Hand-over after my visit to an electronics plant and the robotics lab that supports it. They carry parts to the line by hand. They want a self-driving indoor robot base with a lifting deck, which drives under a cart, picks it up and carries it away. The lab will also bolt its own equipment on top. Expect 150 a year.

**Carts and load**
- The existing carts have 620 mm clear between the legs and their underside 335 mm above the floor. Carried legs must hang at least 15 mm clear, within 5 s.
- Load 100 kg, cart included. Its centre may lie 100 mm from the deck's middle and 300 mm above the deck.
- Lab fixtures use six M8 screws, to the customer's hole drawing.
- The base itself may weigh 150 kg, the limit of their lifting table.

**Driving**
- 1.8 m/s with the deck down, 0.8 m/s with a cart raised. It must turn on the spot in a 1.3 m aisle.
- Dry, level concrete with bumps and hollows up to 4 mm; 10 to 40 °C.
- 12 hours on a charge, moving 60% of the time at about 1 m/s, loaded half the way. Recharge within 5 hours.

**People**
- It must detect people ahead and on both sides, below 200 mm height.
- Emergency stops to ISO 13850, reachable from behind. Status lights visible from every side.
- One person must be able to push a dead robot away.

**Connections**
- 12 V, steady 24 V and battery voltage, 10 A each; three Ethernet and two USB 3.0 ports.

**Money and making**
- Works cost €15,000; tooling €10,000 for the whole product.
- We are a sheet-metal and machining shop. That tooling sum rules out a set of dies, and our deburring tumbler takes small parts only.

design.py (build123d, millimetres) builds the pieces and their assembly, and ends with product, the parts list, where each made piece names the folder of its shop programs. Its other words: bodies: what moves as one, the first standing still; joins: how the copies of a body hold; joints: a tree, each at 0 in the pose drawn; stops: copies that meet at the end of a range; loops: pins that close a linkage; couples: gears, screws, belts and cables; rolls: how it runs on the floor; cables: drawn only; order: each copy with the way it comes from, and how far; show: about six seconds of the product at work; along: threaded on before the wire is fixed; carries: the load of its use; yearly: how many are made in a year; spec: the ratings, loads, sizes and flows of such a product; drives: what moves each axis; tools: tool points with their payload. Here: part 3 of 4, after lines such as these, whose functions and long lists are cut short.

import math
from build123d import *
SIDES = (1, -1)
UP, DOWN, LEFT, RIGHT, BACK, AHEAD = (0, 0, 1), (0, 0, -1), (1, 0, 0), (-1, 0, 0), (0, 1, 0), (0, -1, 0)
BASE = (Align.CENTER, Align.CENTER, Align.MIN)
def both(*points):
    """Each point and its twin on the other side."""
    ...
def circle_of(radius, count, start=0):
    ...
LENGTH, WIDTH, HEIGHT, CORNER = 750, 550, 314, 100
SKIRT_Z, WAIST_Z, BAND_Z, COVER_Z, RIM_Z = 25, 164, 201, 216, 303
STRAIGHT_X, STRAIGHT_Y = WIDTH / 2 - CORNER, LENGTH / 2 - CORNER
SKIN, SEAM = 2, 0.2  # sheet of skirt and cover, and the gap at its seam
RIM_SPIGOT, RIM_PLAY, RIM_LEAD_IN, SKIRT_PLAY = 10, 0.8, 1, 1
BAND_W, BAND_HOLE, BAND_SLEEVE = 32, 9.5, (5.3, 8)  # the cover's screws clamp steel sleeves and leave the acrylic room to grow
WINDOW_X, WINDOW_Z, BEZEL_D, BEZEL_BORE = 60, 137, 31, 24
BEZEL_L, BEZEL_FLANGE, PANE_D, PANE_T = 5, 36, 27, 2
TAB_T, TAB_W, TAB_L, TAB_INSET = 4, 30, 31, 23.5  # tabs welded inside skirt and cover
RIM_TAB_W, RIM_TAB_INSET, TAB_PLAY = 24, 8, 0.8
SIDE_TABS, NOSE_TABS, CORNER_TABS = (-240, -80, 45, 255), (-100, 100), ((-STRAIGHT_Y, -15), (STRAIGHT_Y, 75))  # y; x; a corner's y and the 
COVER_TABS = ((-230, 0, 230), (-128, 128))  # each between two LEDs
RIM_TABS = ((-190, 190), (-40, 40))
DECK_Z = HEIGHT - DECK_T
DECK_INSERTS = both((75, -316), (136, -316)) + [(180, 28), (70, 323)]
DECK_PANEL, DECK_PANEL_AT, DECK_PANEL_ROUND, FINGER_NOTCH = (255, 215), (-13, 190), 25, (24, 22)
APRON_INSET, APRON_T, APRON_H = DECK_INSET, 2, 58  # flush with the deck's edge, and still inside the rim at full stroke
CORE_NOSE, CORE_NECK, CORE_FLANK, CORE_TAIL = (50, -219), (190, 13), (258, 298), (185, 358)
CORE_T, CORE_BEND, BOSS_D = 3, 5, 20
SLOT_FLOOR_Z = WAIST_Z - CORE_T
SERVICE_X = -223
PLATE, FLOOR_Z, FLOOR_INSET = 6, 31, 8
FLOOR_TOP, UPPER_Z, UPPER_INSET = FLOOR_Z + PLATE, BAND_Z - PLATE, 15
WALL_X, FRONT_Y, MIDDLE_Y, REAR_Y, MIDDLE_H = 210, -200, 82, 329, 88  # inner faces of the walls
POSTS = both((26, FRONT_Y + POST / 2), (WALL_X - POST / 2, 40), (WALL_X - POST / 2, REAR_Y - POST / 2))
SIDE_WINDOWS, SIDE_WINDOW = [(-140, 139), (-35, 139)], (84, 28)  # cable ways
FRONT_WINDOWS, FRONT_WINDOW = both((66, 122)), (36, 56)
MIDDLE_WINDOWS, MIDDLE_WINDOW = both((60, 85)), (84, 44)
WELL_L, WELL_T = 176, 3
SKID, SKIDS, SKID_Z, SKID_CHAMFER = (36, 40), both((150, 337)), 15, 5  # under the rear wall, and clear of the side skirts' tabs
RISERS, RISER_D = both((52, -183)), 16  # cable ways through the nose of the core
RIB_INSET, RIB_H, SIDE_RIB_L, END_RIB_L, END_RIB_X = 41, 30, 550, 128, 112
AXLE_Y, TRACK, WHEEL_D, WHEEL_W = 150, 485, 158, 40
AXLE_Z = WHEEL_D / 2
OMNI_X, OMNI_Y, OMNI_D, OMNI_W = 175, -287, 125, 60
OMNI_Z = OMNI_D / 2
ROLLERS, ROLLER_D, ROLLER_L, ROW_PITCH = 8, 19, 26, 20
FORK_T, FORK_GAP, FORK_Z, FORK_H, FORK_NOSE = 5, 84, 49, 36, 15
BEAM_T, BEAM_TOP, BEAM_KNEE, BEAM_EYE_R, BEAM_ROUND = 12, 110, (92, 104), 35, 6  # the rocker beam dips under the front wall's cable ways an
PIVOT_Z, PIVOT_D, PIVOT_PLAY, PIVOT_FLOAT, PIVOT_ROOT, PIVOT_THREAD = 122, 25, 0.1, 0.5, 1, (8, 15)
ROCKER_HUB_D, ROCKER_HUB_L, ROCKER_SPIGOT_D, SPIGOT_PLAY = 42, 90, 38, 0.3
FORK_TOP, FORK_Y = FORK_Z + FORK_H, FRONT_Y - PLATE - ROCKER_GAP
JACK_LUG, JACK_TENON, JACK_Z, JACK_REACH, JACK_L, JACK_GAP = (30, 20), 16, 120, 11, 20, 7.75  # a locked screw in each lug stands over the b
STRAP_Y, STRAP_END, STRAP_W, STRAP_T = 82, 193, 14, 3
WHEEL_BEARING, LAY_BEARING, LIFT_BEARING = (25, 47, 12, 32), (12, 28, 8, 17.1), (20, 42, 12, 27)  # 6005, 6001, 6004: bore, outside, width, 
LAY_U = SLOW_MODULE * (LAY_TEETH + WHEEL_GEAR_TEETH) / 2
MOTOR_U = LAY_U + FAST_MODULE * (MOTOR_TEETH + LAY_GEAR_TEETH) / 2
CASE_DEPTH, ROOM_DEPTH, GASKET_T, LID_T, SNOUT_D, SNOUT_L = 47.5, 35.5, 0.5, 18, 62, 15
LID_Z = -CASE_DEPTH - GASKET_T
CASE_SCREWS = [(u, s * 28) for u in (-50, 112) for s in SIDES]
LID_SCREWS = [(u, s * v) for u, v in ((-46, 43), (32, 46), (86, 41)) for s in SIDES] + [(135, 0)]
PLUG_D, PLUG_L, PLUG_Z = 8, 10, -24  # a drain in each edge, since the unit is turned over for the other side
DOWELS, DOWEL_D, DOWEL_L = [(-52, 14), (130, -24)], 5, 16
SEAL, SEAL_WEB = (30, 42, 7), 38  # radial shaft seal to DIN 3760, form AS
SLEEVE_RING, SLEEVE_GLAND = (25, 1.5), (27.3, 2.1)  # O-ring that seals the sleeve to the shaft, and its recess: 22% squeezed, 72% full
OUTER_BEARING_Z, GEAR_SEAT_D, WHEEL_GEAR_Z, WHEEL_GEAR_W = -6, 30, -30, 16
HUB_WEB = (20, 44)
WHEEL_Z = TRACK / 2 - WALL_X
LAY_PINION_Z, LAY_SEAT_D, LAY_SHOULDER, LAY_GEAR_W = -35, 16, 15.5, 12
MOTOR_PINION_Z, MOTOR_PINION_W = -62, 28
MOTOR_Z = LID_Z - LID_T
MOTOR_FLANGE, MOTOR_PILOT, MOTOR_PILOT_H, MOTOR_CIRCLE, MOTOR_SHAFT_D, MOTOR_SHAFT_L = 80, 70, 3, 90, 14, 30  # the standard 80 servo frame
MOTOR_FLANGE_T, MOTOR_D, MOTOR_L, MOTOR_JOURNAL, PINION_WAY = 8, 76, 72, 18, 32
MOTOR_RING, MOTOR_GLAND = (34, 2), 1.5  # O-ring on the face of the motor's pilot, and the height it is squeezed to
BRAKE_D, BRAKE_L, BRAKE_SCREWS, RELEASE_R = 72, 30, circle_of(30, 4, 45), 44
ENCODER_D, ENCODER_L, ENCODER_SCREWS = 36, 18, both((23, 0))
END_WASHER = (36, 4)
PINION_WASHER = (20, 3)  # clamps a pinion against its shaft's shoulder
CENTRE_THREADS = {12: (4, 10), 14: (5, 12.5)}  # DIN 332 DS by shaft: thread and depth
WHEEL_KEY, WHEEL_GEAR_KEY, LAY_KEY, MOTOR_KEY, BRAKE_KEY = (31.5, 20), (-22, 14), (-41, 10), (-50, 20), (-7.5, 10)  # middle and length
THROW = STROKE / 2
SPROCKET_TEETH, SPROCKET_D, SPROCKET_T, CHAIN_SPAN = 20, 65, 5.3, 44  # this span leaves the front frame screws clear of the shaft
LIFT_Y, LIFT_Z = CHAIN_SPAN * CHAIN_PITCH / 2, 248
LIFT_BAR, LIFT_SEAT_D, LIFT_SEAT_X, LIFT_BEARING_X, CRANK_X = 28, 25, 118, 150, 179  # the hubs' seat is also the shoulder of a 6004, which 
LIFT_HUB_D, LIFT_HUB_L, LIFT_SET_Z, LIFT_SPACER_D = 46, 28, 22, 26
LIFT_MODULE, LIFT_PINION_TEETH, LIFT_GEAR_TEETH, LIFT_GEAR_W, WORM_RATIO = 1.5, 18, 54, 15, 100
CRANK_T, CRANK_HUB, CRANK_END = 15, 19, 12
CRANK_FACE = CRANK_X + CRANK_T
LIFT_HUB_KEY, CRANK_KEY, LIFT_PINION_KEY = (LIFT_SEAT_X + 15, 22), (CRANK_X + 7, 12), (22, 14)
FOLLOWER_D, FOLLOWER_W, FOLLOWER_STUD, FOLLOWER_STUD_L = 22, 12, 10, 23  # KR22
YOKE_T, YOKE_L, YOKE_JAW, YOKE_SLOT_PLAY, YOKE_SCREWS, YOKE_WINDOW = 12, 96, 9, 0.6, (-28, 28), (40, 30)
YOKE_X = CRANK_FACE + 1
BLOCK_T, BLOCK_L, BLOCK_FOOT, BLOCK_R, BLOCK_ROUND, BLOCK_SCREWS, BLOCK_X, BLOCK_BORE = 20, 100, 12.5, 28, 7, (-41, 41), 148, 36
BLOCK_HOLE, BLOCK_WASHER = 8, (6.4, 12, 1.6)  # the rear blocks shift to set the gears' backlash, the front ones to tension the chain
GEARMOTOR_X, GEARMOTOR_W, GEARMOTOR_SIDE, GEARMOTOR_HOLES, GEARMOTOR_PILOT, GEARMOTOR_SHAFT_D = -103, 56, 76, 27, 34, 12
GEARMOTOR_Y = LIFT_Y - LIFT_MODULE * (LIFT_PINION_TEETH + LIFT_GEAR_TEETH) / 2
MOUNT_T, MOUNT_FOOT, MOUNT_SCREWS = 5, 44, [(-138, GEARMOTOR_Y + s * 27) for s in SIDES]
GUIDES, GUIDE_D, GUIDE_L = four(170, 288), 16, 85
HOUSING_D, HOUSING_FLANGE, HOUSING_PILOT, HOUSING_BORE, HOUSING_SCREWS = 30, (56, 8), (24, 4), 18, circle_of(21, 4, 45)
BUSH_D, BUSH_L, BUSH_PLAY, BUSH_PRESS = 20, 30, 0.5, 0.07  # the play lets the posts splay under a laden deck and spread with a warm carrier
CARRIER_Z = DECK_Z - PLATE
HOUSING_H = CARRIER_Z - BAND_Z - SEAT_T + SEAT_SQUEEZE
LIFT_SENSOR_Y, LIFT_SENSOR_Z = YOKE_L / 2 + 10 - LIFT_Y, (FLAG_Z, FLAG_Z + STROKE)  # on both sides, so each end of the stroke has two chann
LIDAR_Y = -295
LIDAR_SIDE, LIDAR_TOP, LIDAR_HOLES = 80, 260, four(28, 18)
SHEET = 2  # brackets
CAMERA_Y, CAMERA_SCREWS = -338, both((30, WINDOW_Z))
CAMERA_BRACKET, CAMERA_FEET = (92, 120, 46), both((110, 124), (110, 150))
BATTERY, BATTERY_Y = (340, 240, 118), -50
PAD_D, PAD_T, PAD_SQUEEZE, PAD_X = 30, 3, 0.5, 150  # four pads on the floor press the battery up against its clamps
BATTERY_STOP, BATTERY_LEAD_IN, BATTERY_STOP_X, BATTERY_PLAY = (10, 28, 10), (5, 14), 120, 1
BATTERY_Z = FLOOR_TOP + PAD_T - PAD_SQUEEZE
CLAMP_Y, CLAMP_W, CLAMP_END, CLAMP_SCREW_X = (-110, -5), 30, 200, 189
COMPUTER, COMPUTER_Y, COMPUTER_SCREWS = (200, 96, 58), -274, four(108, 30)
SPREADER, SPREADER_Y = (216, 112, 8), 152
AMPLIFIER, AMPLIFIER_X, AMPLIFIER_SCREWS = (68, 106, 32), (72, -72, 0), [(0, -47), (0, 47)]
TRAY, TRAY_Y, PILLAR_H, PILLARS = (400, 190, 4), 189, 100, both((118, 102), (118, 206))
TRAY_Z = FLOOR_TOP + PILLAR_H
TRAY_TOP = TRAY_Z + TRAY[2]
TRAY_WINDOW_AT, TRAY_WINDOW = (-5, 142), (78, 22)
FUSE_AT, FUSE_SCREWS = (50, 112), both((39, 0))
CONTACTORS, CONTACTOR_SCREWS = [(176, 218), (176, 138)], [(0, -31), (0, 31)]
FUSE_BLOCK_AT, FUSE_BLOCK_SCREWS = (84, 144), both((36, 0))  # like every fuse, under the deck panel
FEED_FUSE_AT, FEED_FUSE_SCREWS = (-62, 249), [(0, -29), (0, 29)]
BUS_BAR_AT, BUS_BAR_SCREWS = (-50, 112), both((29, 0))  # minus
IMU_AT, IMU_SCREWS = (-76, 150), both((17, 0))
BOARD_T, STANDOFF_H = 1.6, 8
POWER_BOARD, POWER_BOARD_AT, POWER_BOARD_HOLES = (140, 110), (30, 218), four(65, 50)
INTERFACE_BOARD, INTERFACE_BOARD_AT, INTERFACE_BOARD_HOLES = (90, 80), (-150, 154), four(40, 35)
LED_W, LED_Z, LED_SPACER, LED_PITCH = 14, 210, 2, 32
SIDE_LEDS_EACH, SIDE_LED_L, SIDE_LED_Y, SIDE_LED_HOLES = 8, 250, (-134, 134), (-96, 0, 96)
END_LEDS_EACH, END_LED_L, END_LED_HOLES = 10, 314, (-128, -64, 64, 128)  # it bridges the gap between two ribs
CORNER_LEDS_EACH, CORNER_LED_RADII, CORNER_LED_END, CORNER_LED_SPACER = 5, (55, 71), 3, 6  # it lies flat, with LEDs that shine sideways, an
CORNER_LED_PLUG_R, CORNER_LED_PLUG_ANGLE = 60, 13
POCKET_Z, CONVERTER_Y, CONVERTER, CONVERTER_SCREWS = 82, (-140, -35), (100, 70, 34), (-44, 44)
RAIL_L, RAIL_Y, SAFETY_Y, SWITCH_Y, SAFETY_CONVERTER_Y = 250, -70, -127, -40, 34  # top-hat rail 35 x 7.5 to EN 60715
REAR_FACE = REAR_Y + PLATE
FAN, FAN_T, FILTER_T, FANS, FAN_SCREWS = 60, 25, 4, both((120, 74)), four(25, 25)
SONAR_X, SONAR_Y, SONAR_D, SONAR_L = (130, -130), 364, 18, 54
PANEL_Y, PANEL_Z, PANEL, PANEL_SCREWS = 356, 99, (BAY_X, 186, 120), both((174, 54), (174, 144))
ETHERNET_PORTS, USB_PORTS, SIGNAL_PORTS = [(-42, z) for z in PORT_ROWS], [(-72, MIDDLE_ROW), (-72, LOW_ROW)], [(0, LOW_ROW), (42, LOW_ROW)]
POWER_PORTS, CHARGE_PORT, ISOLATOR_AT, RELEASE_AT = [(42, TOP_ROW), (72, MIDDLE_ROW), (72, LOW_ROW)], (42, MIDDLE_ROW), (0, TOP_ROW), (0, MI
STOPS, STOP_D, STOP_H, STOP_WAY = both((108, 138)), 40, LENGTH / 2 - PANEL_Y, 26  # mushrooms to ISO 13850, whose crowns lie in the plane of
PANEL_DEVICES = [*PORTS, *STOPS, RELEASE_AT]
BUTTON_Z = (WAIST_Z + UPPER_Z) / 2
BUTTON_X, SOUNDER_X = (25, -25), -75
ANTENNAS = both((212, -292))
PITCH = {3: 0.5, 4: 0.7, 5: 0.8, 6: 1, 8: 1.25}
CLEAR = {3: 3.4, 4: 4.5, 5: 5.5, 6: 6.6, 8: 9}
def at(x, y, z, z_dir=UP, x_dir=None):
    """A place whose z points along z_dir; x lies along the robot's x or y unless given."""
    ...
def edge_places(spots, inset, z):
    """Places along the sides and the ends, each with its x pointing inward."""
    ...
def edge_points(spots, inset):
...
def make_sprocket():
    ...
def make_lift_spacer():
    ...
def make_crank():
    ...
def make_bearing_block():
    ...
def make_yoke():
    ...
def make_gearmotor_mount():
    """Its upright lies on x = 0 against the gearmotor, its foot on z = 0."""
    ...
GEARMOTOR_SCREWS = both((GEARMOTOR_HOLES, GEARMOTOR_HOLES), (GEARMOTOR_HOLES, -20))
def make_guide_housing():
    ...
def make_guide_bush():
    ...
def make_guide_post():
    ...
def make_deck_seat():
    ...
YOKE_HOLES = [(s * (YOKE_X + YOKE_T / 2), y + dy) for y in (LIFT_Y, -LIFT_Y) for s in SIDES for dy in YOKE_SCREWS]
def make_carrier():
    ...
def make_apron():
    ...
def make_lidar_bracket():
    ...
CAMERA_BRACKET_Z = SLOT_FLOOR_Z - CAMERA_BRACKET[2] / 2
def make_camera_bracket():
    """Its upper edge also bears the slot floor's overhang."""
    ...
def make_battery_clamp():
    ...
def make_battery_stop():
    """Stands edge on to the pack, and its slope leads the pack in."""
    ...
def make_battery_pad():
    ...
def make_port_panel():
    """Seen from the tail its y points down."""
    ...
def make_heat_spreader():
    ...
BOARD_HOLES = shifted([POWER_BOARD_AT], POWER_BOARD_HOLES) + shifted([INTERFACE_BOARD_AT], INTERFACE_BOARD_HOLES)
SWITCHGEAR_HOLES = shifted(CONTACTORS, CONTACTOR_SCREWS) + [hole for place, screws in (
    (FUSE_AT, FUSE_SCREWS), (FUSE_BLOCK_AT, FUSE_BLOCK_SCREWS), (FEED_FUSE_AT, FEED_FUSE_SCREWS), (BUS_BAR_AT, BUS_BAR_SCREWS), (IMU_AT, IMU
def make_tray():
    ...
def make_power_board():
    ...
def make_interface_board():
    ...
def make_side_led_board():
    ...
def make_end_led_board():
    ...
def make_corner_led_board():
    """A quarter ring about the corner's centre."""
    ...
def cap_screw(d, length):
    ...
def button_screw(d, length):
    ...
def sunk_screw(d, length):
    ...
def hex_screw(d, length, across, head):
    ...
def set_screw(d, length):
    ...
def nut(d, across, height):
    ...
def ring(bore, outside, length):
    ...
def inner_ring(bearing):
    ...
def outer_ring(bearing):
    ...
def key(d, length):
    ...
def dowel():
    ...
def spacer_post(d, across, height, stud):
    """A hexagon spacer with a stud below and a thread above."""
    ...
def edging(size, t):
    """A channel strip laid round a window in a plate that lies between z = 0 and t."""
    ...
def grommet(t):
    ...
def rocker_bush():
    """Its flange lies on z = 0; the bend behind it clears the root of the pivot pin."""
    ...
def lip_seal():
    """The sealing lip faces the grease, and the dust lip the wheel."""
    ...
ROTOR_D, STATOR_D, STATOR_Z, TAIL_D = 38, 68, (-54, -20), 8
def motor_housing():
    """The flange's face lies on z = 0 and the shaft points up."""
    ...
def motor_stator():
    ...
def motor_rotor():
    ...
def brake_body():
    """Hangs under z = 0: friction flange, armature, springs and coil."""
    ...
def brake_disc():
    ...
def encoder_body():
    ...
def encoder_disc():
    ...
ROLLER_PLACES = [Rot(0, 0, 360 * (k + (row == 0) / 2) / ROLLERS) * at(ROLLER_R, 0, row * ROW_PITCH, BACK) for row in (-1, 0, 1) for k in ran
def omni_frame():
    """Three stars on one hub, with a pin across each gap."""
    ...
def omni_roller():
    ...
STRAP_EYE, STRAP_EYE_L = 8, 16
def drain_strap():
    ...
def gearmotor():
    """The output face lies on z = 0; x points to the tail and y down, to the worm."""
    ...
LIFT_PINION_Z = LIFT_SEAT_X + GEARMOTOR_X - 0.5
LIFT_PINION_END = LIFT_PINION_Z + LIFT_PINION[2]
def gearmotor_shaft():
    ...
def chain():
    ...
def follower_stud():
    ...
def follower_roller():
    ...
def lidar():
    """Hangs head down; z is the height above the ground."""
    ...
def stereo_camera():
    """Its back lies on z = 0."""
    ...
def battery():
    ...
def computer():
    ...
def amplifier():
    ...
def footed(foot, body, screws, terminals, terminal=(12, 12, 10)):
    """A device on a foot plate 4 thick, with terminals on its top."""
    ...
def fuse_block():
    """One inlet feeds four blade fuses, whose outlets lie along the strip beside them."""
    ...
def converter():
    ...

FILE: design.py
RAIL_HOLES = [POCKET_HOLES[0][0] - RAIL_Y, POCKET_HOLES[-1][0] - RAIL_Y]


def rail():
    with BuildPart() as piece:
        section = folded([(-17.5, 6.5), (-13.5, 6.5), (-13.5, 0), (13.5, 0), (13.5, 6.5), (17.5, 6.5)], 1, 0.5)
        extrude(Plane.YZ * section, RAIL_L / 2, both=True)
        rod(CLEAR[4], 0, 1, [(x, 0) for x in RAIL_HOLES], Mode.SUBTRACT)
    return piece.part


def rail_module(length):
    """Clips over the rail's lips; its plugs point to -y."""
    with BuildPart() as module:
        block((length, 76, 46), z=4)
        block((length, 28, 2.5), z=4, mode=Mode.SUBTRACT)
        block((length, 35, 1), z=6.5, mode=Mode.SUBTRACT)
        block((length - 6, 4, 26), 0, -40, 20)
    return module.part


def fan():
    with BuildPart() as piece:
        with BuildSketch():
            RectangleRounded(FAN, FAN, 4)
            holes(FAN_SCREWS, CLEAR[4])
            holes([(0, 0)], FAN - 3)
        extrude(amount=FAN_T)
        rod(24, 0, FAN_T - 3)
        block((FAN - 1, 3, 3))
        block((3, FAN - 1, 3))
        with PolarLocations(19, 7):
            with Locations(Pos(0, 0, 13) * Rot(40, 0, 0)):
                Box(16, 16, 1.2)
    return piece.part


def fan_filter():
    with BuildPart() as piece:
        with BuildSketch():
            RectangleRounded(FAN, FAN, 4)
            holes(FAN_SCREWS, CLEAR[4])
            for k in range(-3, 4):
                with Locations((7 * k, 0)):
                    Rectangle(5, 2 * math.sqrt(27 ** 2 - (7 * k) ** 2) - 4, mode=Mode.SUBTRACT)
        extrude(amount=FILTER_T)
    return piece.part


def barrel_sensor(d, length):
    """A threaded barrel whose face lies on z = 0."""
    with BuildPart() as sensor:
        rod(d, -length, 0)
        rod(0.7 * d, -0.5, 0, mode=Mode.SUBTRACT)
    return sensor.part


PORT_L, SWITCH_L = 22, 40


def panel_device(head, socket=None, pins=0, length=PORT_L):
    """A 22 mm device whose flange lies on z = 0."""
    with BuildPart() as device:
        revolve(turned([(0, -length), (22, -length), (22, 0), *head, (0, head[-1][1])]), Axis.Z)
        if socket:
            block((*socket, 14), z=head[-1][1] - 14, mode=Mode.SUBTRACT)
        if pins:
            rod(3, -8, head[-1][1], circle_of(5, pins), Mode.SUBTRACT)
    return device.part


def isolator():
    """Its body lies behind the panel, under z = 0."""
    with BuildPart() as switch:
        block((44, 40, 30), z=-30)
        rod(22, 0, 10)
        block((20, 6, 7), z=10)
        for x in (-11, 11):
            block((14, 14, 6), x, 6, -36)
    return switch.part


# ---------------------------------------------------------------- Places
DRIVES = [at(s * WALL_X, AXLE_Y, AXLE_Z, (s, 0, 0)) for s in SIDES]
LAYS = [d * Pos(LAY_U, 0, 0) for d in DRIVES]
MOTORS = [d * Pos(MOTOR_U, 0, MOTOR_Z) * Rot(0, 0, 90 - 90 * s) for d, s in zip(DRIVES, SIDES)]
ROTORS = [d * Pos(MOTOR_U, 0, MOTOR_Z) for d in DRIVES]
BRAKES = [r * Pos(0, 0, -MOTOR_L) for r in ROTORS]
ENCODERS = [m * Pos(0, 0, -MOTOR_L - BRAKE_L) for m in MOTORS]
OMNIS = [at(s * OMNI_X, OMNI_Y, OMNI_Z, (-s, 0, 0), DOWN) for s in SIDES]  # z runs inward, from the axle's head to its screw
OMNI_BEARINGS = [o * Pos(0, 0, z) for o in OMNIS for z in (-OMNI_W / 2, OMNI_W / 2 - LAY_BEARING[2])]
WHEEL_BEARINGS = [d * Pos(0, 0, z) for d in DRIVES for z in (OUTER_BEARING_Z, LID_Z - WHEEL_BEARING[2])]
LAY_BEARINGS = [lay * Pos(0, 0, z) for lay in LAYS for z in (ROOM_FLOOR, LID_Z - LAY_BEARING[2])]
SHAFT_ENDS = [at(0, y, LIFT_Z, (s, 0, 0), UP) for y in (LIFT_Y, -LIFT_Y) for s in SIDES]  # rear left, rear right, front left, front right
FOLLOWERS = [e * Pos(-THROW, 0, CRANK_FACE) for e in SHAFT_ENDS]
HUBS = [e * Pos(0, 0, LIFT_SEAT_X) for e in SHAFT_ENDS[:3]]  # sprocket, gear, sprocket
GEARMOTOR = at(GEARMOTOR_X, GEARMOTOR_Y, LIFT_Z, RIGHT)
RIB_X, RIB_Y = WIDTH / 2 - RIB_INSET, LENGTH / 2 - RIB_INSET
SIDE_LEDS = [at(s * RIB_X, y, LED_Z, (s, 0, 0), (0, s, 0)) for s in SIDES for y in SIDE_LED_Y]
END_LEDS = [at(0, s * RIB_Y, LED_Z, (0, s, 0), (-s, 0, 0)) for s in SIDES]
END_RIBS = [at(s * END_RIB_X, t * (RIB_Y - PLATE / 2), BAND_Z, (0, -s, 0), (s, 0, 0)) * Pos(0, 0, -PLATE / 2) for t in SIDES for s in SIDES]
LED_FIXINGS = [p * Pos(x, 0, 0) for p in SIDE_LEDS for x in SIDE_LED_HOLES] + [p * Pos(x, 0, 0) for p in END_LEDS for x in END_LED_HOLES]
LIFT_SENSOR_L, LIFT_SENSOR_GAP = 30, 2
LIFT_SENSOR_X = YOKE_X + YOKE_T + LIFT_SENSOR_GAP
LIFT_SENSORS = [at(s * LIFT_SENSOR_X, LIFT_SENSOR_Y, z, (-s, 0, 0)) for s in SIDES for z in LIFT_SENSOR_Z]
BUTTONS = [at(x, CORE_TAIL[1], BUTTON_Z, BACK) for x in BUTTON_X]
SERVICE_PORT = at(SERVICE_X, CORE_NECK[1], BUTTON_Z, AHEAD)
SOUNDER = at(SOUNDER_X, CORE_TAIL[1], BUTTON_Z, BACK)
BOARD_Z = TRAY_TOP + STANDOFF_H
BATTERY_STOPS = [at(s * (BATTERY[0] / 2 + BATTERY_PLAY), BATTERY_Y, FLOOR_TOP, (0, -s, 0), (s, 0, 0)) for s in SIDES] + [
    at(x, BATTERY_Y + s * (BATTERY[1] / 2 + BATTERY_PLAY), FLOOR_TOP, (s, 0, 0), (0, s, 0)) for s in SIDES for x in (BATTERY_STOP_X, -BATTERY_STOP_X)]
YOKES = [at(s * (YOKE_X + YOKE_T / 2), t * LIFT_Y, LIFT_Z - THROW, (t, 0, 0), (0, t, 0)) * Pos(0, 0, -YOKE_T / 2) for t in SIDES for s in SIDES]  # each opens toward its end of the robot
STRAIGHT_TABS, CURVED_TABS = skirt_places(SKIN, FLOOR_Z - TAB_T)
PIVOT = at(0, FORK_Y, PIVOT_Z, AHEAD)  # z runs forward from the rocker beam's back
JACKS = both((OMNI_X, FRONT_Y - PLATE - JACK_REACH))


def on_panel(points):
    return [at(x, PANEL_Y, z, BACK) for x, z in points]


def on(z, points, way=UP):
    return [at(x, y, z, way) for x, y in points]


def each(places, piece):
    return [place * piece for place in places]


def within(frames, points, z, way=UP):
    return [frame * place for frame in frames for place in on(z, points, way)]


def along(frames, z):
    return [frame * Pos(0, 0, z) for frame in frames]


if __name__ == "__main__":
    flange = [(27, 0), (27, 2), (25, 3)]
    assembly = Compound(children=[
        # Chassis, core and upper frame
        Pos(0, 0, FLOOR_Z) * make_floor_plate(),  # Floor plate-1
        *each([at(x, 0, 0, LEFT) for x in (WALL_X, -WALL_X - PLATE)], make_side_wall()),  # Side wall
        at(0, FRONT_Y, 0, AHEAD) * make_front_wall(),  # Front wall-1
        *each(on(JACK_Z, both((OMNI_X, FRONT_Y - PLATE))), make_jack_lug()),  # Jack lug
        PIVOT * make_pivot_pin(),  # Pivot pin-1
        at(0, MIDDLE_Y + PLATE, 0, AHEAD) * make_middle_wall(),  # Middle wall-1
        at(0, REAR_FACE, 0, AHEAD) * make_rear_wall(),  # Rear wall-1
        *each([at(x, AXLE_Y + y, FLOOR_TOP, AHEAD) for x in (WALL_X + PLATE, FLOOR_INSET - WIDTH / 2) for y in (-WELL_L / 2, WELL_L / 2 + WELL_T)], make_well_wall()),  # Well wall
        *each(on(FLOOR_TOP, POSTS), make_post()),  # Post
        *each(BATTERY_STOPS, make_battery_stop()),  # Battery stop
        *each(on(SKID_Z, SKIDS), make_skid()),  # Skid
        Pos(0, 0, SLOT_FLOOR_Z) * make_slot_floor(),  # Slot floor-1
        Pos(0, 0, WAIST_Z) * make_core_front(),  # Core front-1
        Pos(0, 0, WAIST_Z) * make_core_rear(),  # Core rear-1
        *each(on(WAIST_Z, POSTS), make_core_boss()),  # Core boss
        Pos(0, 0, UPPER_Z) * make_upper_plate(),  # Upper plate-1
        *each([at(x, 0, BAND_Z, LEFT) for x in (RIB_X - PLATE, -RIB_X)], make_side_rib()),  # Side rib
        *each(END_RIBS, make_end_rib()),  # End rib
        *each(on(BAND_Z, POSTS), cap_screw(8, 55)),  # Frame screw
        *each([at(x, y, z, LEFT) for x in (WALL_X, -WALL_X - PLATE) for y, z in SIDE_WINDOWS], edging(SIDE_WINDOW, PLATE)),  # Side edging
        *each([at(x, FRONT_Y, z, AHEAD) for x, z in FRONT_WINDOWS], edging(FRONT_WINDOW, PLATE)),  # Front edging
        *each([at(x, MIDDLE_Y + PLATE, z, AHEAD) for x, z in MIDDLE_WINDOWS], edging(MIDDLE_WINDOW, PLATE)),  # Middle edging
        *each(on(SLOT_FLOOR_Z, RISERS), grommet(CORE_T)),  # Lower grommet
        *each(on(UPPER_Z, RISERS), grommet(PLATE)),  # Upper grommet
        # Skin
        Pos(0, 0, SKIRT_Z) * make_skirt(),  # Skirt-1
        *each([at(0, 0, SKIRT_Z), at(0, 0, WAIST_Z, DOWN, RIGHT)], make_side_skirt()),  # Side skirt
        Pos(0, 0, COVER_Z) * make_upper_cover(),  # Upper cover-1
        *each(STRAIGHT_TABS + edge_places(COVER_TABS, SKIN, COVER_Z), make_cover_tab()),  # Cover tab
        *each(CURVED_TABS, make_corner_tab()),  # Corner tab
        *each(on(FLOOR_Z - TAB_T, SKIRT_HOLES, DOWN), hex_screw(5, 10, 8, 3.5)),  # Skirt screw
        *each(on(BAND_Z, edge_points(COVER_TABS, TAB_INSET)), ring(*BAND_SLEEVE, COVER_Z - BAND_Z)),  # Band sleeve
        *each(on(COVER_Z + TAB_T, edge_points(COVER_TABS, TAB_INSET)), cap_screw(5, 25)),  # Cover screw
        Pos(0, 0, RIM_Z) * make_rim(),  # Rim-1
        *each(edge_places(RIM_TABS, SKIN, RIM_Z - RIM_SPIGOT - TAB_T), make_rim_tab()),  # Rim tab
        *each(on(RIM_Z - RIM_SPIGOT - TAB_T, edge_points(RIM_TABS, RIM_TAB_INSET), DOWN), cap_screw(4, 12)),  # Rim screw
        *each([at(s * WIDTH / 2, 0, BAND_Z, UP, (0, s, 0)) for s in SIDES], make_side_band()),  # Side band
        *each([at(0, -s * LENGTH / 2, BAND_Z, UP, (s, 0, 0)) for s in SIDES], make_end_band()),  # End band
        *each([at(s * WINDOW_X, -LENGTH / 2, WINDOW_Z, BACK) for s in SIDES], make_bezel()),  # Bezel
        *each([at(s * WINDOW_X, BEZEL_L - PANE_T - LENGTH / 2, WINDOW_Z, BACK) for s in SIDES], Cylinder(PANE_D / 2, PANE_T, align=BASE)),  # Pane
        # Drive units, left then right
        *each(DRIVES, make_gear_case()),  # Gear case
        *each([d * plug for d in DRIVES for plug in PLUGS], set_screw(PLUG_D, PLUG_L)),  # Grease plug
        *each(along(DRIVES, LID_Z), make_lid_gasket()),  # Lid gasket
        *each(along(DRIVES, LID_Z), make_gear_lid()),  # Gear lid
        *each(along(MOTORS, MOTOR_PILOT_H + MOTOR_GLAND / 2), Torus(sum(MOTOR_RING) / 2, MOTOR_RING[1] / 2)),  # Motor O-ring
        *each(within(DRIVES, DOWELS, -CASE_DEPTH - DOWEL_L / 2), dowel()),  # Dowel
        *each(within(DRIVES, LID_SCREWS, MOTOR_Z + LID_COUNTERBORE[1], DOWN), cap_screw(5, 20)),  # Lid screw
        *each(within(DRIVES, CASE_SCREWS, PLATE), cap_screw(8, 20)),  # Case screw
        *each(DRIVES, make_wheel_shaft()),  # Wheel shaft
        *each(WHEEL_BEARINGS, inner_ring(WHEEL_BEARING)),  # Wheel bearing inner
        *each(WHEEL_BEARINGS, outer_ring(WHEEL_BEARING)),  # Wheel bearing outer
        *each(along(DRIVES, WHEEL_GEAR_Z), make_wheel_gear()),  # Wheel gear
        *each([d * key_place(GEAR_SEAT_D, WHEEL_GEAR_KEY[0]) for d in DRIVES], key(GEAR_SEAT_D, WHEEL_GEAR_KEY[1])),  # Wheel gear key
        *each(LAYS, make_layshaft()),  # Layshaft
        *each(LAY_BEARINGS, inner_ring(LAY_BEARING)),  # Lay bearing inner
        *each(LAY_BEARINGS, outer_ring(LAY_BEARING)),  # Lay bearing outer
        *each(along(LAYS, LAY_PINION_Z - LAY_GEAR_W), make_lay_gear()),  # Lay gear
        *each([lay * key_place(LAY_SEAT_D, LAY_KEY[0]) for lay in LAYS], key(LAY_SEAT_D, LAY_KEY[1])),  # Lay key
        *each(MOTORS, motor_housing()),  # Motor housing
        *each(MOTORS, motor_stator()),  # Motor stator
        *each(ROTORS, motor_rotor()),  # Motor rotor
        *each(along(ROTORS, MOTOR_PINION_Z - MOTOR_Z), make_motor_pinion()),  # Motor pinion
        *each(along(ROTORS, MOTOR_PINION_Z + MOTOR_PINION_W - MOTOR_Z), make_motor_pinion_washer()),  # Motor pinion washer
        *each(along(ROTORS, MOTOR_PINION_Z + MOTOR_PINION_W - MOTOR_Z + PINION_WASHER[1]), cap_screw(5, 16)),  # Motor pinion screw
        *each([r * key_place(MOTOR_SHAFT_D, MOTOR_KEY[0] - MOTOR_Z) for r in ROTORS], key(MOTOR_SHAFT_D, MOTOR_KEY[1])),  # Motor key
        *each(within(MOTORS, MOTOR_SCREWS, -MOTOR_FLANGE_T, DOWN), cap_screw(5, 20)),  # Motor screw
        *each(BRAKES, brake_body()),  # Brake
        *each(along(ROTORS, -MOTOR_L), brake_disc()),  # Brake disc
        *each([r * key_place(TAIL_D, BRAKE_KEY[0] - MOTOR_L) for r in ROTORS], key(TAIL_D, BRAKE_KEY[1])),  # Brake key
        *each(within(BRAKES, BRAKE_SCREWS, 5 - BRAKE_L, DOWN), cap_screw(4, 30)),  # Brake screw
        *each(ENCODERS, encoder_body()),  # Encoder
        *each(ENCODERS, encoder_disc()),  # Encoder disc
        *each(within(ENCODERS, ENCODER_SCREWS, -3, DOWN), cap_screw(3, 8)),  # Encoder screw
        *each(along(DRIVES, SNOUT_L - SEAL[2]), lip_seal()),  # Lip seal
        *each(along(DRIVES, SLEEVE_Z), make_seal_sleeve()),  # Seal sleeve
        *each(along(DRIVES, SLEEVE_Z + SLEEVE_GLAND[1] / 2), Torus(sum(SLEEVE_RING) / 2, SLEEVE_RING[1] / 2)),  # Sleeve O-ring
        *each([d * key_place(WHEEL_BEARING[0], WHEEL_KEY[0]) for d in DRIVES], key(WHEEL_BEARING[0], WHEEL_KEY[1])),  # Wheel key
        *each(along(DRIVES, WHEEL_Z), make_wheel_hub()),  # Wheel hub
        *each(along(DRIVES, WHEEL_Z), make_tyre()),  # Tyre
        *each(along(DRIVES, HUB_WEB[1]) + along(OMNIS, FORK_GAP / 2 + FORK_T) + along([PIVOT], PIVOT_END), make_end_washer()),  # End washer
        *each(along(DRIVES, HUB_WEB[1] + END_WASHER[1]), button_screw(8, 16)),  # Axle screw
        # Rocker, front wheels and static drain
        *each(on(0, both((OMNI_X, FORK_Y))), make_fork()),  # Fork
        at(0, FORK_Y, 0, AHEAD) * make_rocker_beam(),  # Rocker beam-1
        PIVOT * make_rocker_hub(),  # Rocker hub-1
        *each([PIVOT * at(0, 0, 0, DOWN), PIVOT * at(0, 0, ROCKER_HUB_L)], rocker_bush()),  # Rocker bush
        PIVOT * Pos(0, 0, PIVOT_END + END_WASHER[1]) * hex_screw(8, 16, 13, 5.3),  # Pivot screw-1
        *each(on(BEAM_TOP + JACK_GAP + JACK_L, JACKS), hex_screw(6, JACK_L, 10, 4)),  # Jack screw
        *each(on(JACK_Z + PLATE, JACKS), nut(6, 10, 5.2)),  # Jack nut

        *each(OMNIS, omni_frame()),  # Omni frame
        *each([o * place for o in OMNIS for place in ROLLER_PLACES], omni_roller()),  # Omni roller
        *each(OMNI_BEARINGS, inner_ring(LAY_BEARING)),  # Omni bearing inner
        *each(OMNI_BEARINGS, outer_ring(LAY_BEARING)),  # Omni bearing outer
        *each(along(OMNIS, -OMNI_TUBE_L / 2), make_omni_tube()),  # Omni tube
        *each(along(OMNIS, OMNI_W / 2), make_omni_spacer()),  # Omni spacer
        *each(along(OMNIS, -OMNI_W / 2), make_omni_axle()),  # Omni axle
        *each(along(OMNIS, FORK_GAP / 2 + FORK_T + END_WASHER[1]), hex_screw(8, 16, 13, 5.3)),  # Omni axle screw
        drain_strap(),  # Drain strap-1
        at(0, STRAP_Y, FLOOR_Z - STRAP_EYE, DOWN) * cap_screw(6, 14),  # Strap screw-1
        # Lift
        *each(SHAFT_ENDS[::2], make_lift_shaft()),  # Lift shaft
        *each(along(SHAFT_ENDS, LIFT_BEARING_X), inner_ring(LIFT_BEARING)),  # Lift bearing inner
        *each(along(SHAFT_ENDS, LIFT_BEARING_X), outer_ring(LIFT_BEARING)),  # Lift bearing outer
        *each([e * Pos(0, 0, BLOCK_X) * Rot(0, 0, -90) for e in SHAFT_ENDS], make_bearing_block()),  # Bearing block
        *each(on(BAND_Z + BLOCK_FOOT, BLOCK_HOLES), ring(*BLOCK_WASHER)),  # Block washer
        *each(on(BAND_Z + BLOCK_FOOT + BLOCK_WASHER[2], BLOCK_HOLES), cap_screw(6, 20)),  # Block screw
        *each(along(SHAFT_ENDS, LIFT_BEARING_END), make_lift_spacer()),  # Lift spacer
        *each(along(SHAFT_ENDS, CRANK_X), make_crank()),  # Crank
        *each([e * key_place(LIFT_BEARING[0], CRANK_KEY[0]) for e in SHAFT_ENDS], key(LIFT_BEARING[0], CRANK_KEY[1])),  # Crank key
        *each([e * at(key_top(LIFT_BEARING[0]) + 6, 0, CRANK_X + CRANK_T / 2, LEFT) for e in SHAFT_ENDS], set_screw(5, 6)),  # Crank set screw
        *each(FOLLOWERS, follower_stud()),  # Follower stud
        *each(FOLLOWERS, follower_roller()),  # Follower roller
        *each(along(FOLLOWERS, -CRANK_T - 5), nut(FOLLOWER_STUD, 16, 5)),  # Follower nut
        *each(HUBS[::2], make_sprocket()),  # Sprocket
        HUBS[1] * make_lift_gear(),  # Lift gear-1
        *each([e * key_place(LIFT_SEAT_D, LIFT_HUB_KEY[0]) for e in SHAFT_ENDS[:3]], key(LIFT_SEAT_D, LIFT_HUB_KEY[1])),  # Hub key
        *each([h * at(key_top(LIFT_SEAT_D) + 6, 0, LIFT_SET_Z, LEFT) for h in HUBS], set_screw(5, 6)),  # Hub set screw
        at(LIFT_SEAT_X + SPROCKET_STEP + SPROCKET_T / 2, 0, LIFT_Z, LEFT) * chain(),  # Chain-1
        GEARMOTOR * gearmotor(),  # Lift motor-1
        GEARMOTOR * gearmotor_shaft(),  # Lift motor shaft-1
        GEARMOTOR * Pos(0, 0, LIFT_PINION_Z) * make_lift_pinion(),  # Lift pinion-1
        GEARMOTOR * Pos(0, 0, LIFT_PINION_END) * make_lift_pinion_washer(),  # Lift pinion washer-1
        GEARMOTOR * Pos(0, 0, LIFT_PINION_END + PINION_WASHER[1]) * cap_screw(4, 12),  # Lift pinion screw-1
        GEARMOTOR * key_place(GEARMOTOR_SHAFT_D, LIFT_PINION_KEY[0]) * key(GEARMOTOR_SHAFT_D, LIFT_PINION_KEY[1]),  # Lift pinion key-1
        Pos(GEARMOTOR_X, GEARMOTOR_Y, BAND_Z) * make_gearmotor_mount(),  # Gearmotor mount-1
        *each([at(GEARMOTOR_X - MOUNT_T, GEARMOTOR_Y + y, LIFT_Z + z, RIGHT) for y, z in GEARMOTOR_SCREWS], cap_screw(6, 14)),  # Gearmotor screw
        *each(on(BAND_Z + MOUNT_T, MOUNT_SCREWS), cap_screw(6, 12)),  # Mount screw
        *each(on(BAND_Z, GUIDES), make_guide_housing()),  # Guide housing
        *each(on(BAND_Z + HOUSING_FLANGE[1], shifted(GUIDES, HOUSING_SCREWS)), cap_screw(5, 14)),  # Housing screw
        *each(on(BAND_Z + HOUSING_H - BUSH_L, GUIDES), make_guide_bush()),  # Guide bush
        *each(on(BAND_Z + HOUSING_H, GUIDES), make_deck_seat()),  # Deck seat
        *each(LIFT_SENSORS, barrel_sensor(8, LIFT_SENSOR_L)),  # Lift sensor
        *each(along(LIFT_SENSORS, LIFT_SENSOR_X + PLATE - RIB_X) + along(LIFT_SENSORS, LIFT_SENSOR_X - RIB_X - 4), nut(8, 13, 4)),  # Lift sensor nut
        # Deck
        *each(on(CARRIER_Z, GUIDES), make_guide_post()),  # Guide post
        *each(YOKES, make_yoke()),  # Yoke
        Pos(0, 0, CARRIER_Z) * make_carrier(),  # Carrier-1
        Pos(0, 0, DECK_Z - APRON_H) * make_apron(),  # Apron-1
        *each(on(DECK_Z, GUIDES + YOKE_HOLES), sunk_screw(6, 16)),  # Carrier screw
        Pos(0, 0, DECK_Z) * make_deck(),  # Deck-1
        Pos(*DECK_PANEL_AT, DECK_Z) * make_deck_panel(),  # Deck panel-1
        *each(on(DECK_Z, DECK_INSERTS), make_deck_insert()),  # Deck insert
        *each(on(HEIGHT, DECK_FIXINGS), sunk_screw(4, 16)),  # Deck screw
        # Sensors
        Pos(0, LIDAR_Y, 0) * lidar(),  # Lidar-1
        Pos(0, LIDAR_Y, BAND_Z) * make_lidar_bracket(),  # Lidar bracket-1
        *each(on(LIDAR_TOP + SHEET, shifted([(0, LIDAR_Y)], LIDAR_HOLES)) + on(BAND_Z + SHEET, LIDAR_FOOT_HOLES), cap_screw(4, 8)),  # Lidar screw
        at(0, CAMERA_Y, WINDOW_Z, AHEAD) * stereo_camera(),  # Stereo camera-1
        at(0, FRONT_Y - PLATE, CAMERA_BRACKET_Z, AHEAD) * make_camera_bracket(),  # Camera bracket-1
        *each([at(x, CAMERA_Y + SHEET, z, BACK) for x, z in CAMERA_SCREWS] + [at(x, FRONT_Y - PLATE - SHEET, z, AHEAD) for x, z in CAMERA_FEET], cap_screw(4, 8)),  # Camera screw
        *each([at(x, SONAR_Y, BUTTON_Z, BACK) for x in SONAR_X], barrel_sensor(SONAR_D, SONAR_L)),  # Sonar
        *each([at(x, y, BUTTON_Z, BACK) for y in (CORE_TAIL[1], CORE_TAIL[1] - CORE_T - 4) for x in SONAR_X], nut(SONAR_D, 24, 4)),  # Sonar nut
        Pos(*IMU_AT, TRAY_TOP) * footed((44, 30), (24, 30, 14), IMU_SCREWS, [(0, 6)], (10, 8, 6)),  # Inertial unit-1
        *each(on(BAND_Z, ANTENNAS), Cylinder(12, 14, align=BASE)),  # Antenna
        # Supply and control
        *each(on(FLOOR_TOP, both(*[(PAD_X, y) for y in CLAMP_Y])), make_battery_pad()),  # Battery pad
        Pos(0, BATTERY_Y, BATTERY_Z) * battery(),  # Battery-1
        *each([Pos(0, y, FLOOR_TOP) for y in CLAMP_Y], make_battery_clamp()),  # Battery clamp
        *each(on(FLOOR_TOP + SHEET, CLAMP_SCREWS), cap_screw(6, 8)),  # Clamp screw
        Pos(0, COMPUTER_Y, FLOOR_TOP) * computer(),  # Computer-1
        *each(on(FLOOR_TOP + 3, COMPUTER_HOLES), cap_screw(4, 8)),  # Computer screw
        Pos(0, SPREADER_Y, FLOOR_TOP) * make_heat_spreader(),  # Heat spreader-1
        *each([Pos(x, SPREADER_Y, FLOOR_TOP + SPREADER[2]) for x in AMPLIFIER_X], amplifier()),  # Amplifier
        *each(on(FLOOR_TOP + SPREADER[2] + 4, AMPLIFIER_HOLES), cap_screw(4, 16)),  # Amplifier screw
        *each(on(FLOOR_TOP, PILLARS), spacer_post(5, 8, PILLAR_H, 6)),  # Tray pillar
        Pos(0, TRAY_Y, TRAY_Z) * make_tray(),  # Tray-1
        Pos(*TRAY_WINDOW_AT, TRAY_Z) * edging(TRAY_WINDOW, TRAY[2]),  # Front tray edging-1
        *each(on(TRAY_TOP, PILLARS), cap_screw(5, 12)),  # Tray screw
        Pos(*FUSE_AT, TRAY_TOP) * footed((90, 26), (66, 26, 18), FUSE_SCREWS, both((22, 0)), (14, 14, 12)),  # Main fuse-1
        *each(on(TRAY_TOP, CONTACTORS), footed((38, 74), (38, 50, 26), CONTACTOR_SCREWS, [(0, -16), (0, 0), (0, 16)], (14, 14, 12))),  # Contactor
        Pos(*FUSE_BLOCK_AT, TRAY_TOP) * fuse_block(),  # Fuse block-1
        Pos(*FEED_FUSE_AT, TRAY_TOP) * footed((22, 68), (22, 48, 26), FEED_FUSE_SCREWS, [(0, -14), (0, 14)], (14, 14, 12)),  # Feed fuse-1
        Pos(*BUS_BAR_AT, TRAY_TOP) * footed((68, 22), (48, 22, 24), BUS_BAR_SCREWS, [(0, 0)], (48, 16, 12)),  # Bus bar-1
        *each(on(TRAY_TOP + 4, SWITCHGEAR_HOLES), cap_screw(4, 8)),  # Switchgear screw
        *each(on(TRAY_TOP, BOARD_HOLES), spacer_post(3, 5.5, STANDOFF_H, 4)),  # Board standoff
        Pos(*POWER_BOARD_AT, BOARD_Z) * make_power_board(),  # Power board-1
        Pos(*INTERFACE_BOARD_AT, BOARD_Z) * make_interface_board(),  # Interface board-1
        *each(on(BOARD_Z + BOARD_T, BOARD_HOLES), cap_screw(3, 6)),  # Board screw
        *each(along(SIDE_LEDS, LED_SPACER), make_side_led_board()),  # Side LED board
        *each(along(END_LEDS, LED_SPACER), make_end_led_board()),  # End LED board
        *each(LED_FIXINGS, ring(3.2, 6, LED_SPACER)),  # LED spacer
        *each(along(LED_FIXINGS, LED_SPACER + BOARD_T), button_screw(3, 8)),  # LED screw
        *each(along(CORNERS, CORNER_LED_SPACER), make_corner_led_board()),  # Corner LED board
        *each(CORNER_LED_FIXINGS, ring(3.2, 6, CORNER_LED_SPACER)),  # Corner LED spacer
        *each(along(CORNER_LED_FIXINGS, CORNER_LED_SPACER + BOARD_T), button_screw(3, 12)),  # Corner LED screw
        at(WALL_X + PLATE, CONVERTER_Y[0], POCKET_Z, LEFT) * converter(),  # Converter 12 V-1
        at(WALL_X + PLATE, CONVERTER_Y[1], POCKET_Z, LEFT) * converter(),  # Converter 24 V-1
        *each([at(WALL_X + PLATE + 4, y, z, LEFT) for y, z in POCKET_HOLES], cap_screw(4, 10)),  # Converter screw
        at(-WALL_X - PLATE, RAIL_Y, POCKET_Z, RIGHT) * rail(),  # Rail-1
        *each([at(-WALL_X - PLATE - 1, RAIL_Y + y, POCKET_Z, RIGHT) for y in RAIL_HOLES], button_screw(4, 6)),  # Rail screw
        at(-WALL_X - PLATE, SAFETY_Y, POCKET_Z, RIGHT) * rail_module(100),  # Safety controller-1
        at(-WALL_X - PLATE, SWITCH_Y, POCKET_Z, RIGHT) * rail_module(72),  # Network switch-1
        at(-WALL_X - PLATE, SAFETY_CONVERTER_Y, POCKET_Z, RIGHT) * rail_module(42),  # Safety converter-1
        # Tail: fans, ports and buttons
        *each([at(x, REAR_FACE, z, BACK) for x, z in FANS], fan()),  # Fan
        *each([at(x, REAR_FACE + FAN_T, z, BACK) for x, z in FANS], fan_filter()),  # Fan filter
        *each([at(x, REAR_FACE + FAN_T + FILTER_T, z, BACK) for x, z in shifted(FANS, FAN_SCREWS)], button_screw(4, 35)),  # Fan screw
        at(0, REAR_FACE, PANEL_Z, BACK) * make_port_panel(),  # Port panel-1
        *each([at(x, REAR_FACE + SHEET, z, BACK) for x, z in PANEL_SCREWS], button_screw(4, 8)),  # Panel screw
        *each(on_panel(ETHERNET_PORTS) + [SERVICE_PORT], panel_device(flange, (12, 11))),  # Ethernet port
        *each(on_panel(USB_PORTS), panel_device(flange, (13, 6))),  # USB port
        *each(on_panel(SIGNAL_PORTS), panel_device(flange, pins=5)),  # Signal port
        *each(on_panel(POWER_PORTS), panel_device(flange, pins=2)),  # Power outlet
        *each(on_panel([CHARGE_PORT]), panel_device(flange, pins=4)),  # Charge socket
        *each(along(on_panel([ISOLATOR_AT]), -SHEET), isolator()),  # Isolator
        *each(on_panel(STOPS), panel_device([(30, 0), (30, 3), (20, 3), (20, 9), (STOP_D, 9), (STOP_D, 14), (34, 17.5), (18, STOP_H)], length=SWITCH_L)),  # Stop button
        *each(on_panel([RELEASE_AT]), panel_device([(27, 0), (27, 2), (10, 2), (10, 9), (28, 9), (28, 13), (24, 15)], length=SWITCH_L)),  # Release handle
        *each(BUTTONS, panel_device([(25, 0), (25, 1.5), (22, 2.5), (16, 2.5), (16, 4)])),  # Push button
        SOUNDER * panel_device(flange, pins=6),  # Sounder-1
        *each(along(on_panel(PANEL_DEVICES), -SHEET - 4) + on_panel([ISOLATOR_AT]) + along(BUTTONS + [SERVICE_PORT, SOUNDER], -CORE_T - 4), nut(22, 25, 4)),  # Panel nut
    ])


# ---------------------------------------------------------------- Product
STEEL, SHEET_ALU, BAR_ALU, GEAR_STEEL, TURNED_STEEL, C45 = "mild steel S235", "aluminium 5052-H32", "aluminium 6061-T6", "case-hardening steel 16MnCr5", "free-cutting steel 11SMnPb30", "steel C45"
BLACK, GREY, FRAME, ZINC = "#2c2c2c paint", "#6b6b6b paint", "#3c4046 paint", "zinc steel"
MOTOR = "brushless servo motor 24 V 400 W 1.27 N m 3000 rpm, 80 flange, pilot 70, shaft 14 h6 with centre thread and lip seal"
BRAKE = "spring-applied brake 24 V 11 W 1.5 N m with release lever"
ENCODER = "two-channel safety encoder 1024 lines with commutation tracks 5 V, hollow shaft 8"
OMNI = "triple omni wheel 125 x 60 with 24 polyurethane rollers"
WORM = f"worm gear motor 24 V 150 W {WORM_RATIO}:1 20 N m, self-locking, with brake and encoder"
FOLLOWER = "needle cam follower KR22"
MOTOR_TORQUE, MOTOR_PEAK, MOTOR_RPM, WORM_TORQUE, GEAR_EFFICIENCY = 1.27, 3.4, 3000, 20, 0.97
LIFT_RATIO = LIFT_GEAR_TEETH / LIFT_PINION_TEETH
LIFT_TORQUE = round(WORM_TORQUE * LIFT_RATIO * GEAR_EFFICIENCY)


def made(material, finish, *names):
    return {name: {"folder": name.lower().replace(" ", "_"), "material": material, "finish": finish} for name in names}


def standard(size, *names):
    return {name: {"bought": size} for name in names}


def unit(name, finish, material, grams, threads=()):
    return {"bought": name, "finish": finish, "material": material, "grams": grams, **({"threads": list(threads)} if threads else {})}


def thread(d, z0, z1, points=((0, 0),), male=False, pitch=None):
    return [{"male": male, "d": d, "pitch": pitch or PITCH[d], "from": [x, y, z0], "to": [x, y, z1]} for x, y in points]


def centre_thread(shaft, end):
    size, depth = CENTRE_THREADS[shaft]
    return thread(size, end, end - depth)


def panel_unit(name, finish, grams):
    return unit(name, finish, "PA6", grams, thread(22, 0, -PORT_L, male=True, pitch=1))


def some(name, *numbers):
    return [f"{name}-{k}" for k in numbers]


def run(name, count, start=0):
    return some(name, *range(start + 1, start + count + 1))


def share(name, count, unit_number):
    """The copies that belong to the first, second, ... unit, when each has count of them."""
    return run(name, count, count * (unit_number - 1))


def one_each(number, *names):
    return [f"{name}-{number}" for name in names]


def put(copies, way=None, travel=60):
    step = {"put": [copies] if isinstance(copies, str) else copies}
    return {**step, "from": way, "travel": travel} if way else step


def led(copies, *moves):
    return {**put(copies), "path": moves}


def laid(copies):
    """A strip is pushed on bit by bit round its window, and a chain laid on and shut with its link; "wound" is the nearest word"""
    return {**put(copies), "in_place": "wound"}


def group(name, *steps):
    return {"group": name, "steps": list(steps)}


def bearing(name, number):
    return one_each(number, f"{name} inner", f"{name} outer")


def spot(place):
    return tuple(place.position)


def axis_of(place):
    return tuple(Plane(place).z_dir)


def hinge(name, parent, place, **more):
    return {"name": name, "type": "hinge", "on": parent, "moves": name, "at": spot(place), "axis": axis_of(place), **more}


def gearbox_steps(n, out, inward):
    """Each bearing is pressed on to its shaft by its inner ring. The shafts are meshed, and slide into the case together: no force crosses the balls."""
    def bearings(name):
        return put(bearing(name, 2 * n - 1), out), put(bearing(name, 2 * n), inward)

    return [
        group(f"wheel shaft {n}", put(f"Wheel shaft-{n}"), put(f"Wheel gear key-{n}", BACK, 20), put(f"Wheel gear-{n}", inward), *bearings("Wheel bearing")),
        group(f"layshaft {n}", put(f"Layshaft-{n}"), put(f"Lay key-{n}", BACK, 20), put(f"Lay gear-{n}", inward), *bearings("Lay bearing")),
        group(f"gear train {n}", put(f"@wheel shaft {n}"), put(f"@layshaft {n}", BACK)),
        group(f"gearbox {n}", put(f"Gear case-{n}"), put(f"@gear train {n}", inward, 110), put(share("Dowel", 2, n), inward), put(f"Lid gasket-{n}", inward), put(f"Gear lid-{n}", inward),
              put(share("Lid screw", len(LID_SCREWS), n), inward), put(f"Sleeve O-ring-{n}", out), put(f"Lip seal-{n}", out), put(f"Seal sleeve-{n}", out), put(f"Wheel key-{n}", BACK, 20), put(f"Motor O-ring-{n}", inward),
              *[put(plug, axis_of(DRIVES[n - 1] * place), 20) for plug, place in zip(share("Grease plug", len(PLUGS), n), PLUGS)]),  # the grease goes in through the side wall once the motor is on
        group(f"motor {n}", put(one_each(n, "Motor housing", "Motor stator", "Motor rotor")), put(one_each(n, "Motor key", "Brake key"), tuple(Plane(ROTORS[n - 1]).x_dir), 20),
              put(f"Motor pinion-{n}", out), put(f"Motor pinion washer-{n}", out), put(f"Motor pinion screw-{n}", out),
              put(one_each(n, "Brake", "Brake disc"), inward), put(share("Brake screw", len(BRAKE_SCREWS), n), inward), put(one_each(n, "Encoder", "Encoder disc"), inward), put(share("Encoder screw", 2, n), inward)),
        group(f"wheel {n}", put(f"Wheel hub-{n}"), {**put(f"Tyre-{n}"), "in_place": "poured"}),
        led(f"@gearbox {n}", (16 * inward[0], 0, 0), (0, 0, 12), (30 * inward[0], 0, 0), (0, 0, 160)), put(share("Case screw", 4, n), out),
        put(f"@wheel {n}", out, 70), put(f"End washer-{n}", out), put(f"Axle screw-{n}", out)]


def omni_group(n, out, inward):
    return group(f"omni {n}", put([f"Omni frame-{n}", *share("Omni roller", 3 * ROLLERS, n)]), put(bearing("Omni bearing", 2 * n - 1), out), put(f"Omni tube-{n}", inward, 80), put(bearing("Omni bearing", 2 * n), inward))


def omni_steps(n, out, inward):
    return [led(f"Omni spacer-{n}", (10 * out[0], 0, 0), (0, -60, 0)), put(f"@omni {n}", AHEAD, 100), put(f"Omni axle-{n}", out, 110), put(f"End washer-{n + 2}", inward), put(f"Omni axle screw-{n}", inward)]


def rocker_steps():
    """The rocker slides on to its pin from the nose, with both wheels in it and its hub packed with grease. With the beam level, each jack screw is set to its gap and locked."""
    return [
        *[omni_group(n, out, inward) for n, _, out, inward in HANDS],
        group("rocker frame", put("Rocker beam-1"), put("Rocker hub-1", AHEAD), put(run("Fork", 2), DOWN)),
        group("rocker", put("@rocker frame"), put("Rocker bush-1", BACK), put("Rocker bush-2", AHEAD), *[step for n, _, out, inward in HANDS for step in omni_steps(n, out, inward)]),
        put("@rocker", AHEAD, 190), put("End washer-5", AHEAD), put("Pivot screw-1", AHEAD),
        *[step for n, *_ in HANDS for step in (group(f"jack {n}", put(f"Jack screw-{n}"), put(f"Jack nut-{n}", DOWN)), put(f"@jack {n}", UP))]]


def lift_shaft_steps(n, hubs):
    ends = [(2 * n - 1, LEFT), (2 * n, RIGHT)]
    cranks = [group(f"crank {k}", put(f"Crank-{k}"), put(one_each(k, "Follower stud", "Follower roller"), out), put(f"Follower nut-{k}", (-out[0], 0, 0))) for k, out in ends]
    steps = [put(f"Lift shaft-{n}")]
    for (k, out), hub in zip(ends, hubs):
        steps += [put(f"Hub key-{k}", UP, 20), put(hub, out, 90), put(f"Hub set screw-{k}", UP, 30)] if hub else []
        steps += [put(bearing("Lift bearing", k), out), put(f"Bearing block-{k}", out), put(f"Lift spacer-{k}", out), put(f"Crank key-{k}", UP, 20), put(f"@crank {k}", out), put(f"Crank set screw-{k}", UP, 30)]
    return [*cranks, group(f"lift shaft {n}", *steps), led(f"@lift shaft {n}", (0, 8, 0), (0, 0, 100)), put(share("Block washer", 4, n), UP, 90), put(share("Block screw", 4, n), UP, 90)]


def led_steps(board, number, fixings, way):
    return [put(some("LED spacer", *fixings), way), put(f"{board}-{number}", way), put(some("LED screw", *fixings), way)]


HANDS = [(1, "left", LEFT, RIGHT), (2, "right", RIGHT, LEFT)]
SKIRT_TAB_COUNT, COVER_TAB_COUNT, RIM_TAB_COUNT = len(STRAIGHT_TABS), *(len(edge_points(tabs, 0)) for tabs in (COVER_TABS, RIM_TABS))
SKIRT_PANELS = {"Skirt-1": run("Cover tab", len(NOSE_TABS), 2 * len(SIDE_TABS)) + some("Corner tab", 1, 3), **{f"Side skirt-{n}": share("Cover tab", len(SIDE_TABS), n) + [f"Corner tab-{2 * n}"] for n in (1, 2)}}
WALLS = ["Front wall-1", "Middle wall-1", "Rear wall-1", *run("Side wall", 2)]

PANEL_PORTS = [*run("Ethernet port", 3), *run("USB port", 2), *run("Signal port", 2), *run("Power outlet", 3), "Charge socket-1", *run("Stop button", 2), "Release handle-1"]
LIFT_SHAFTS = ["rear cranks", "front cranks"]

RED, MINUS, MOTOR_LEAD, SUPPLY, COAX = "red plastic", "black plastic", "orange plastic", "black rubber", "black plastic"
SIGNAL, BUS, SAFETY, NETWORK, LIGHTS, BOWDEN = "grey plastic", "#7a4aa8 plastic", "yellow plastic", "#2a62c8 plastic", "white plastic", "black plastic"
RELEASE_Y = AXLE_Y + MOTOR_U - RELEASE_R
COMPUTER_PLUG_Y = COMPUTER_Y - COMPUTER[1] / 2 - 11
LED_LEAD_INSET, LED_LOOP_Z = RIB_INSET - 6, 236
LED_LEAD_X, LED_LEAD_Y = WIDTH / 2 - LED_LEAD_INSET, LENGTH / 2 - LED_LEAD_INSET
SIDE_LED_ENDS = [SIDE_LED_Y[1] + s * SIDE_LED_L / 2 for s in SIDES]
CORNER_PLUG_Z = BAND_Z + CORNER_LED_SPACER + BOARD_T + 4.5
CORNER_PLUG_OUT, CORNER_PLUG_ALONG = circle_of(CORNER_LED_PLUG_R, 1, CORNER_LED_PLUG_ANGLE)[0]


def cable(d, finish, *corners, radius=None):
    """Runs straight from corner to corner, with bends of just over three diameters' radius."""
    points = [Vector(p) for p in corners]
    ways = [(b - a).normalized() for a, b in zip(points, points[1:])]
    through = [(points[0], ways[0])]
    for corner, before, after in zip(points[1:], ways, ways[1:]):
        reach = (radius or 3 * d + 0.5) * math.tan(math.radians(before.get_angle(after)) / 2)
        through += [(corner - before * reach, before), (corner + after * reach, after)]
    through.append((points[-1], ways[-1]))
    through = [b for a, b in zip([None, *through], through) if a is None or (b[0] - a[0]).length > 0.2]
    return {"d": d, "finish": finish, "through": [["chassis", tuple(point), tuple(way)] for point, way in through]}


def side_link(s, t):
    """From the end of a side LED board up, over and down into the corner board's socket."""
    x, y, socket = s * LED_LEAD_X, t * SIDE_LED_ENDS[0], (s * (STRAIGHT_X + CORNER_PLUG_OUT), t * (STRAIGHT_Y + CORNER_PLUG_ALONG))
    return [(x, y, LED_Z), (x, y + 10 * t, LED_Z), (x, y + 10 * t, LED_LOOP_Z), (*socket, LED_LOOP_Z), (*socket, CORNER_PLUG_Z)]


def end_link(s, t):
    """The same from an end LED board."""
    x, y, socket = s * END_LED_L / 2, t * LED_LEAD_Y, (s * (STRAIGHT_X + CORNER_PLUG_ALONG), t * (STRAIGHT_Y + CORNER_PLUG_OUT))
    return [(x, y, LED_Z), (x + 10 * s, y, LED_Z), (x + 10 * s, y, LED_LOOP_Z), (*socket, LED_LOOP_Z), (*socket, CORNER_PLUG_Z)]


def lift_sensor_lead(s, upper):
    """Over the rib and along its foot, across between the yokes' ways, down inside the core and out to the safety controller."""
    lane, z, y = 3.5 * upper, LIFT_SENSOR_Z[upper], LIFT_SENSOR_Y + 20
    shift = lane + 3.5 * (s + 1)
    return [(s * (LIFT_SENSOR_X + LIFT_SENSOR_L), LIFT_SENSOR_Y, z), (s * 250, LIFT_SENSOR_Y, z), (s * 250, y + lane, z), (s * 250, y + lane, 248 + lane), (s * (222 - lane), y + lane, 248 + lane),
            (s * (222 - lane), y + lane, 205), (s * (222 - lane), shift, 205), (s * 92, shift, 205), (s * 92, shift, 184), (-136, shift, 184), (-181, 68 + shift, 184), (-181, 68 + shift, 150 - shift),
            (-181, -168 + shift, 150 - shift), (-238, -168 + shift, 150 - shift), (-238, -168 + shift, 124)]


CABLES = [
    # Supply
    cable(8, RED, (72, 40, 176), (72, 40, 226), (72, 112, 226), (72, 112, 171)),  # battery plus to main fuse
    cable(8, MINUS, (50, 40, 176), (50, 40, 232), (-30, 112, 232), (-30, 112, 177)),  # battery minus to minus bar
    cable(8, RED, (28, 119, 166), (28, 148, 166), (28, 148, 110), (-12, 188, 110), (-12, 290, 110), (-12, 306, 126), (-12, 318, 126)),  # main fuse to isolator
    cable(8, RED, (12, 318, 126), (12, 274, 126), (90, 274, 126), (106, 290, 126), (130, 290, 126), (176, 290, 172), (176, 241, 172)),  # isolator to contactor
    cable(8, RED, (176, 195, 172), (176, 161, 172)),  # contactor to contactor
    cable(8, RED, (169, 122, 172), (148, 122, 172), (130, 140, 172), (108, 140, 172)),  # contactor to fuse block
    cable(8, RED, (12, 320, 133), (12, 320, 172), (-96, 296, 172), (-96, 235, 172), (-69, 235, 172)),  # isolator to feed fuse
    cable(5, RED, (-55, 263, 176), (84, 263, 176), (84, 263, 157)),  # power board plus
    cable(5, MINUS, (-40, 120, 172), (-40, 128, 172), (46, 214, 172), (64, 214, 190), (84, 234, 190), (84, 234, 157)),  # power board minus
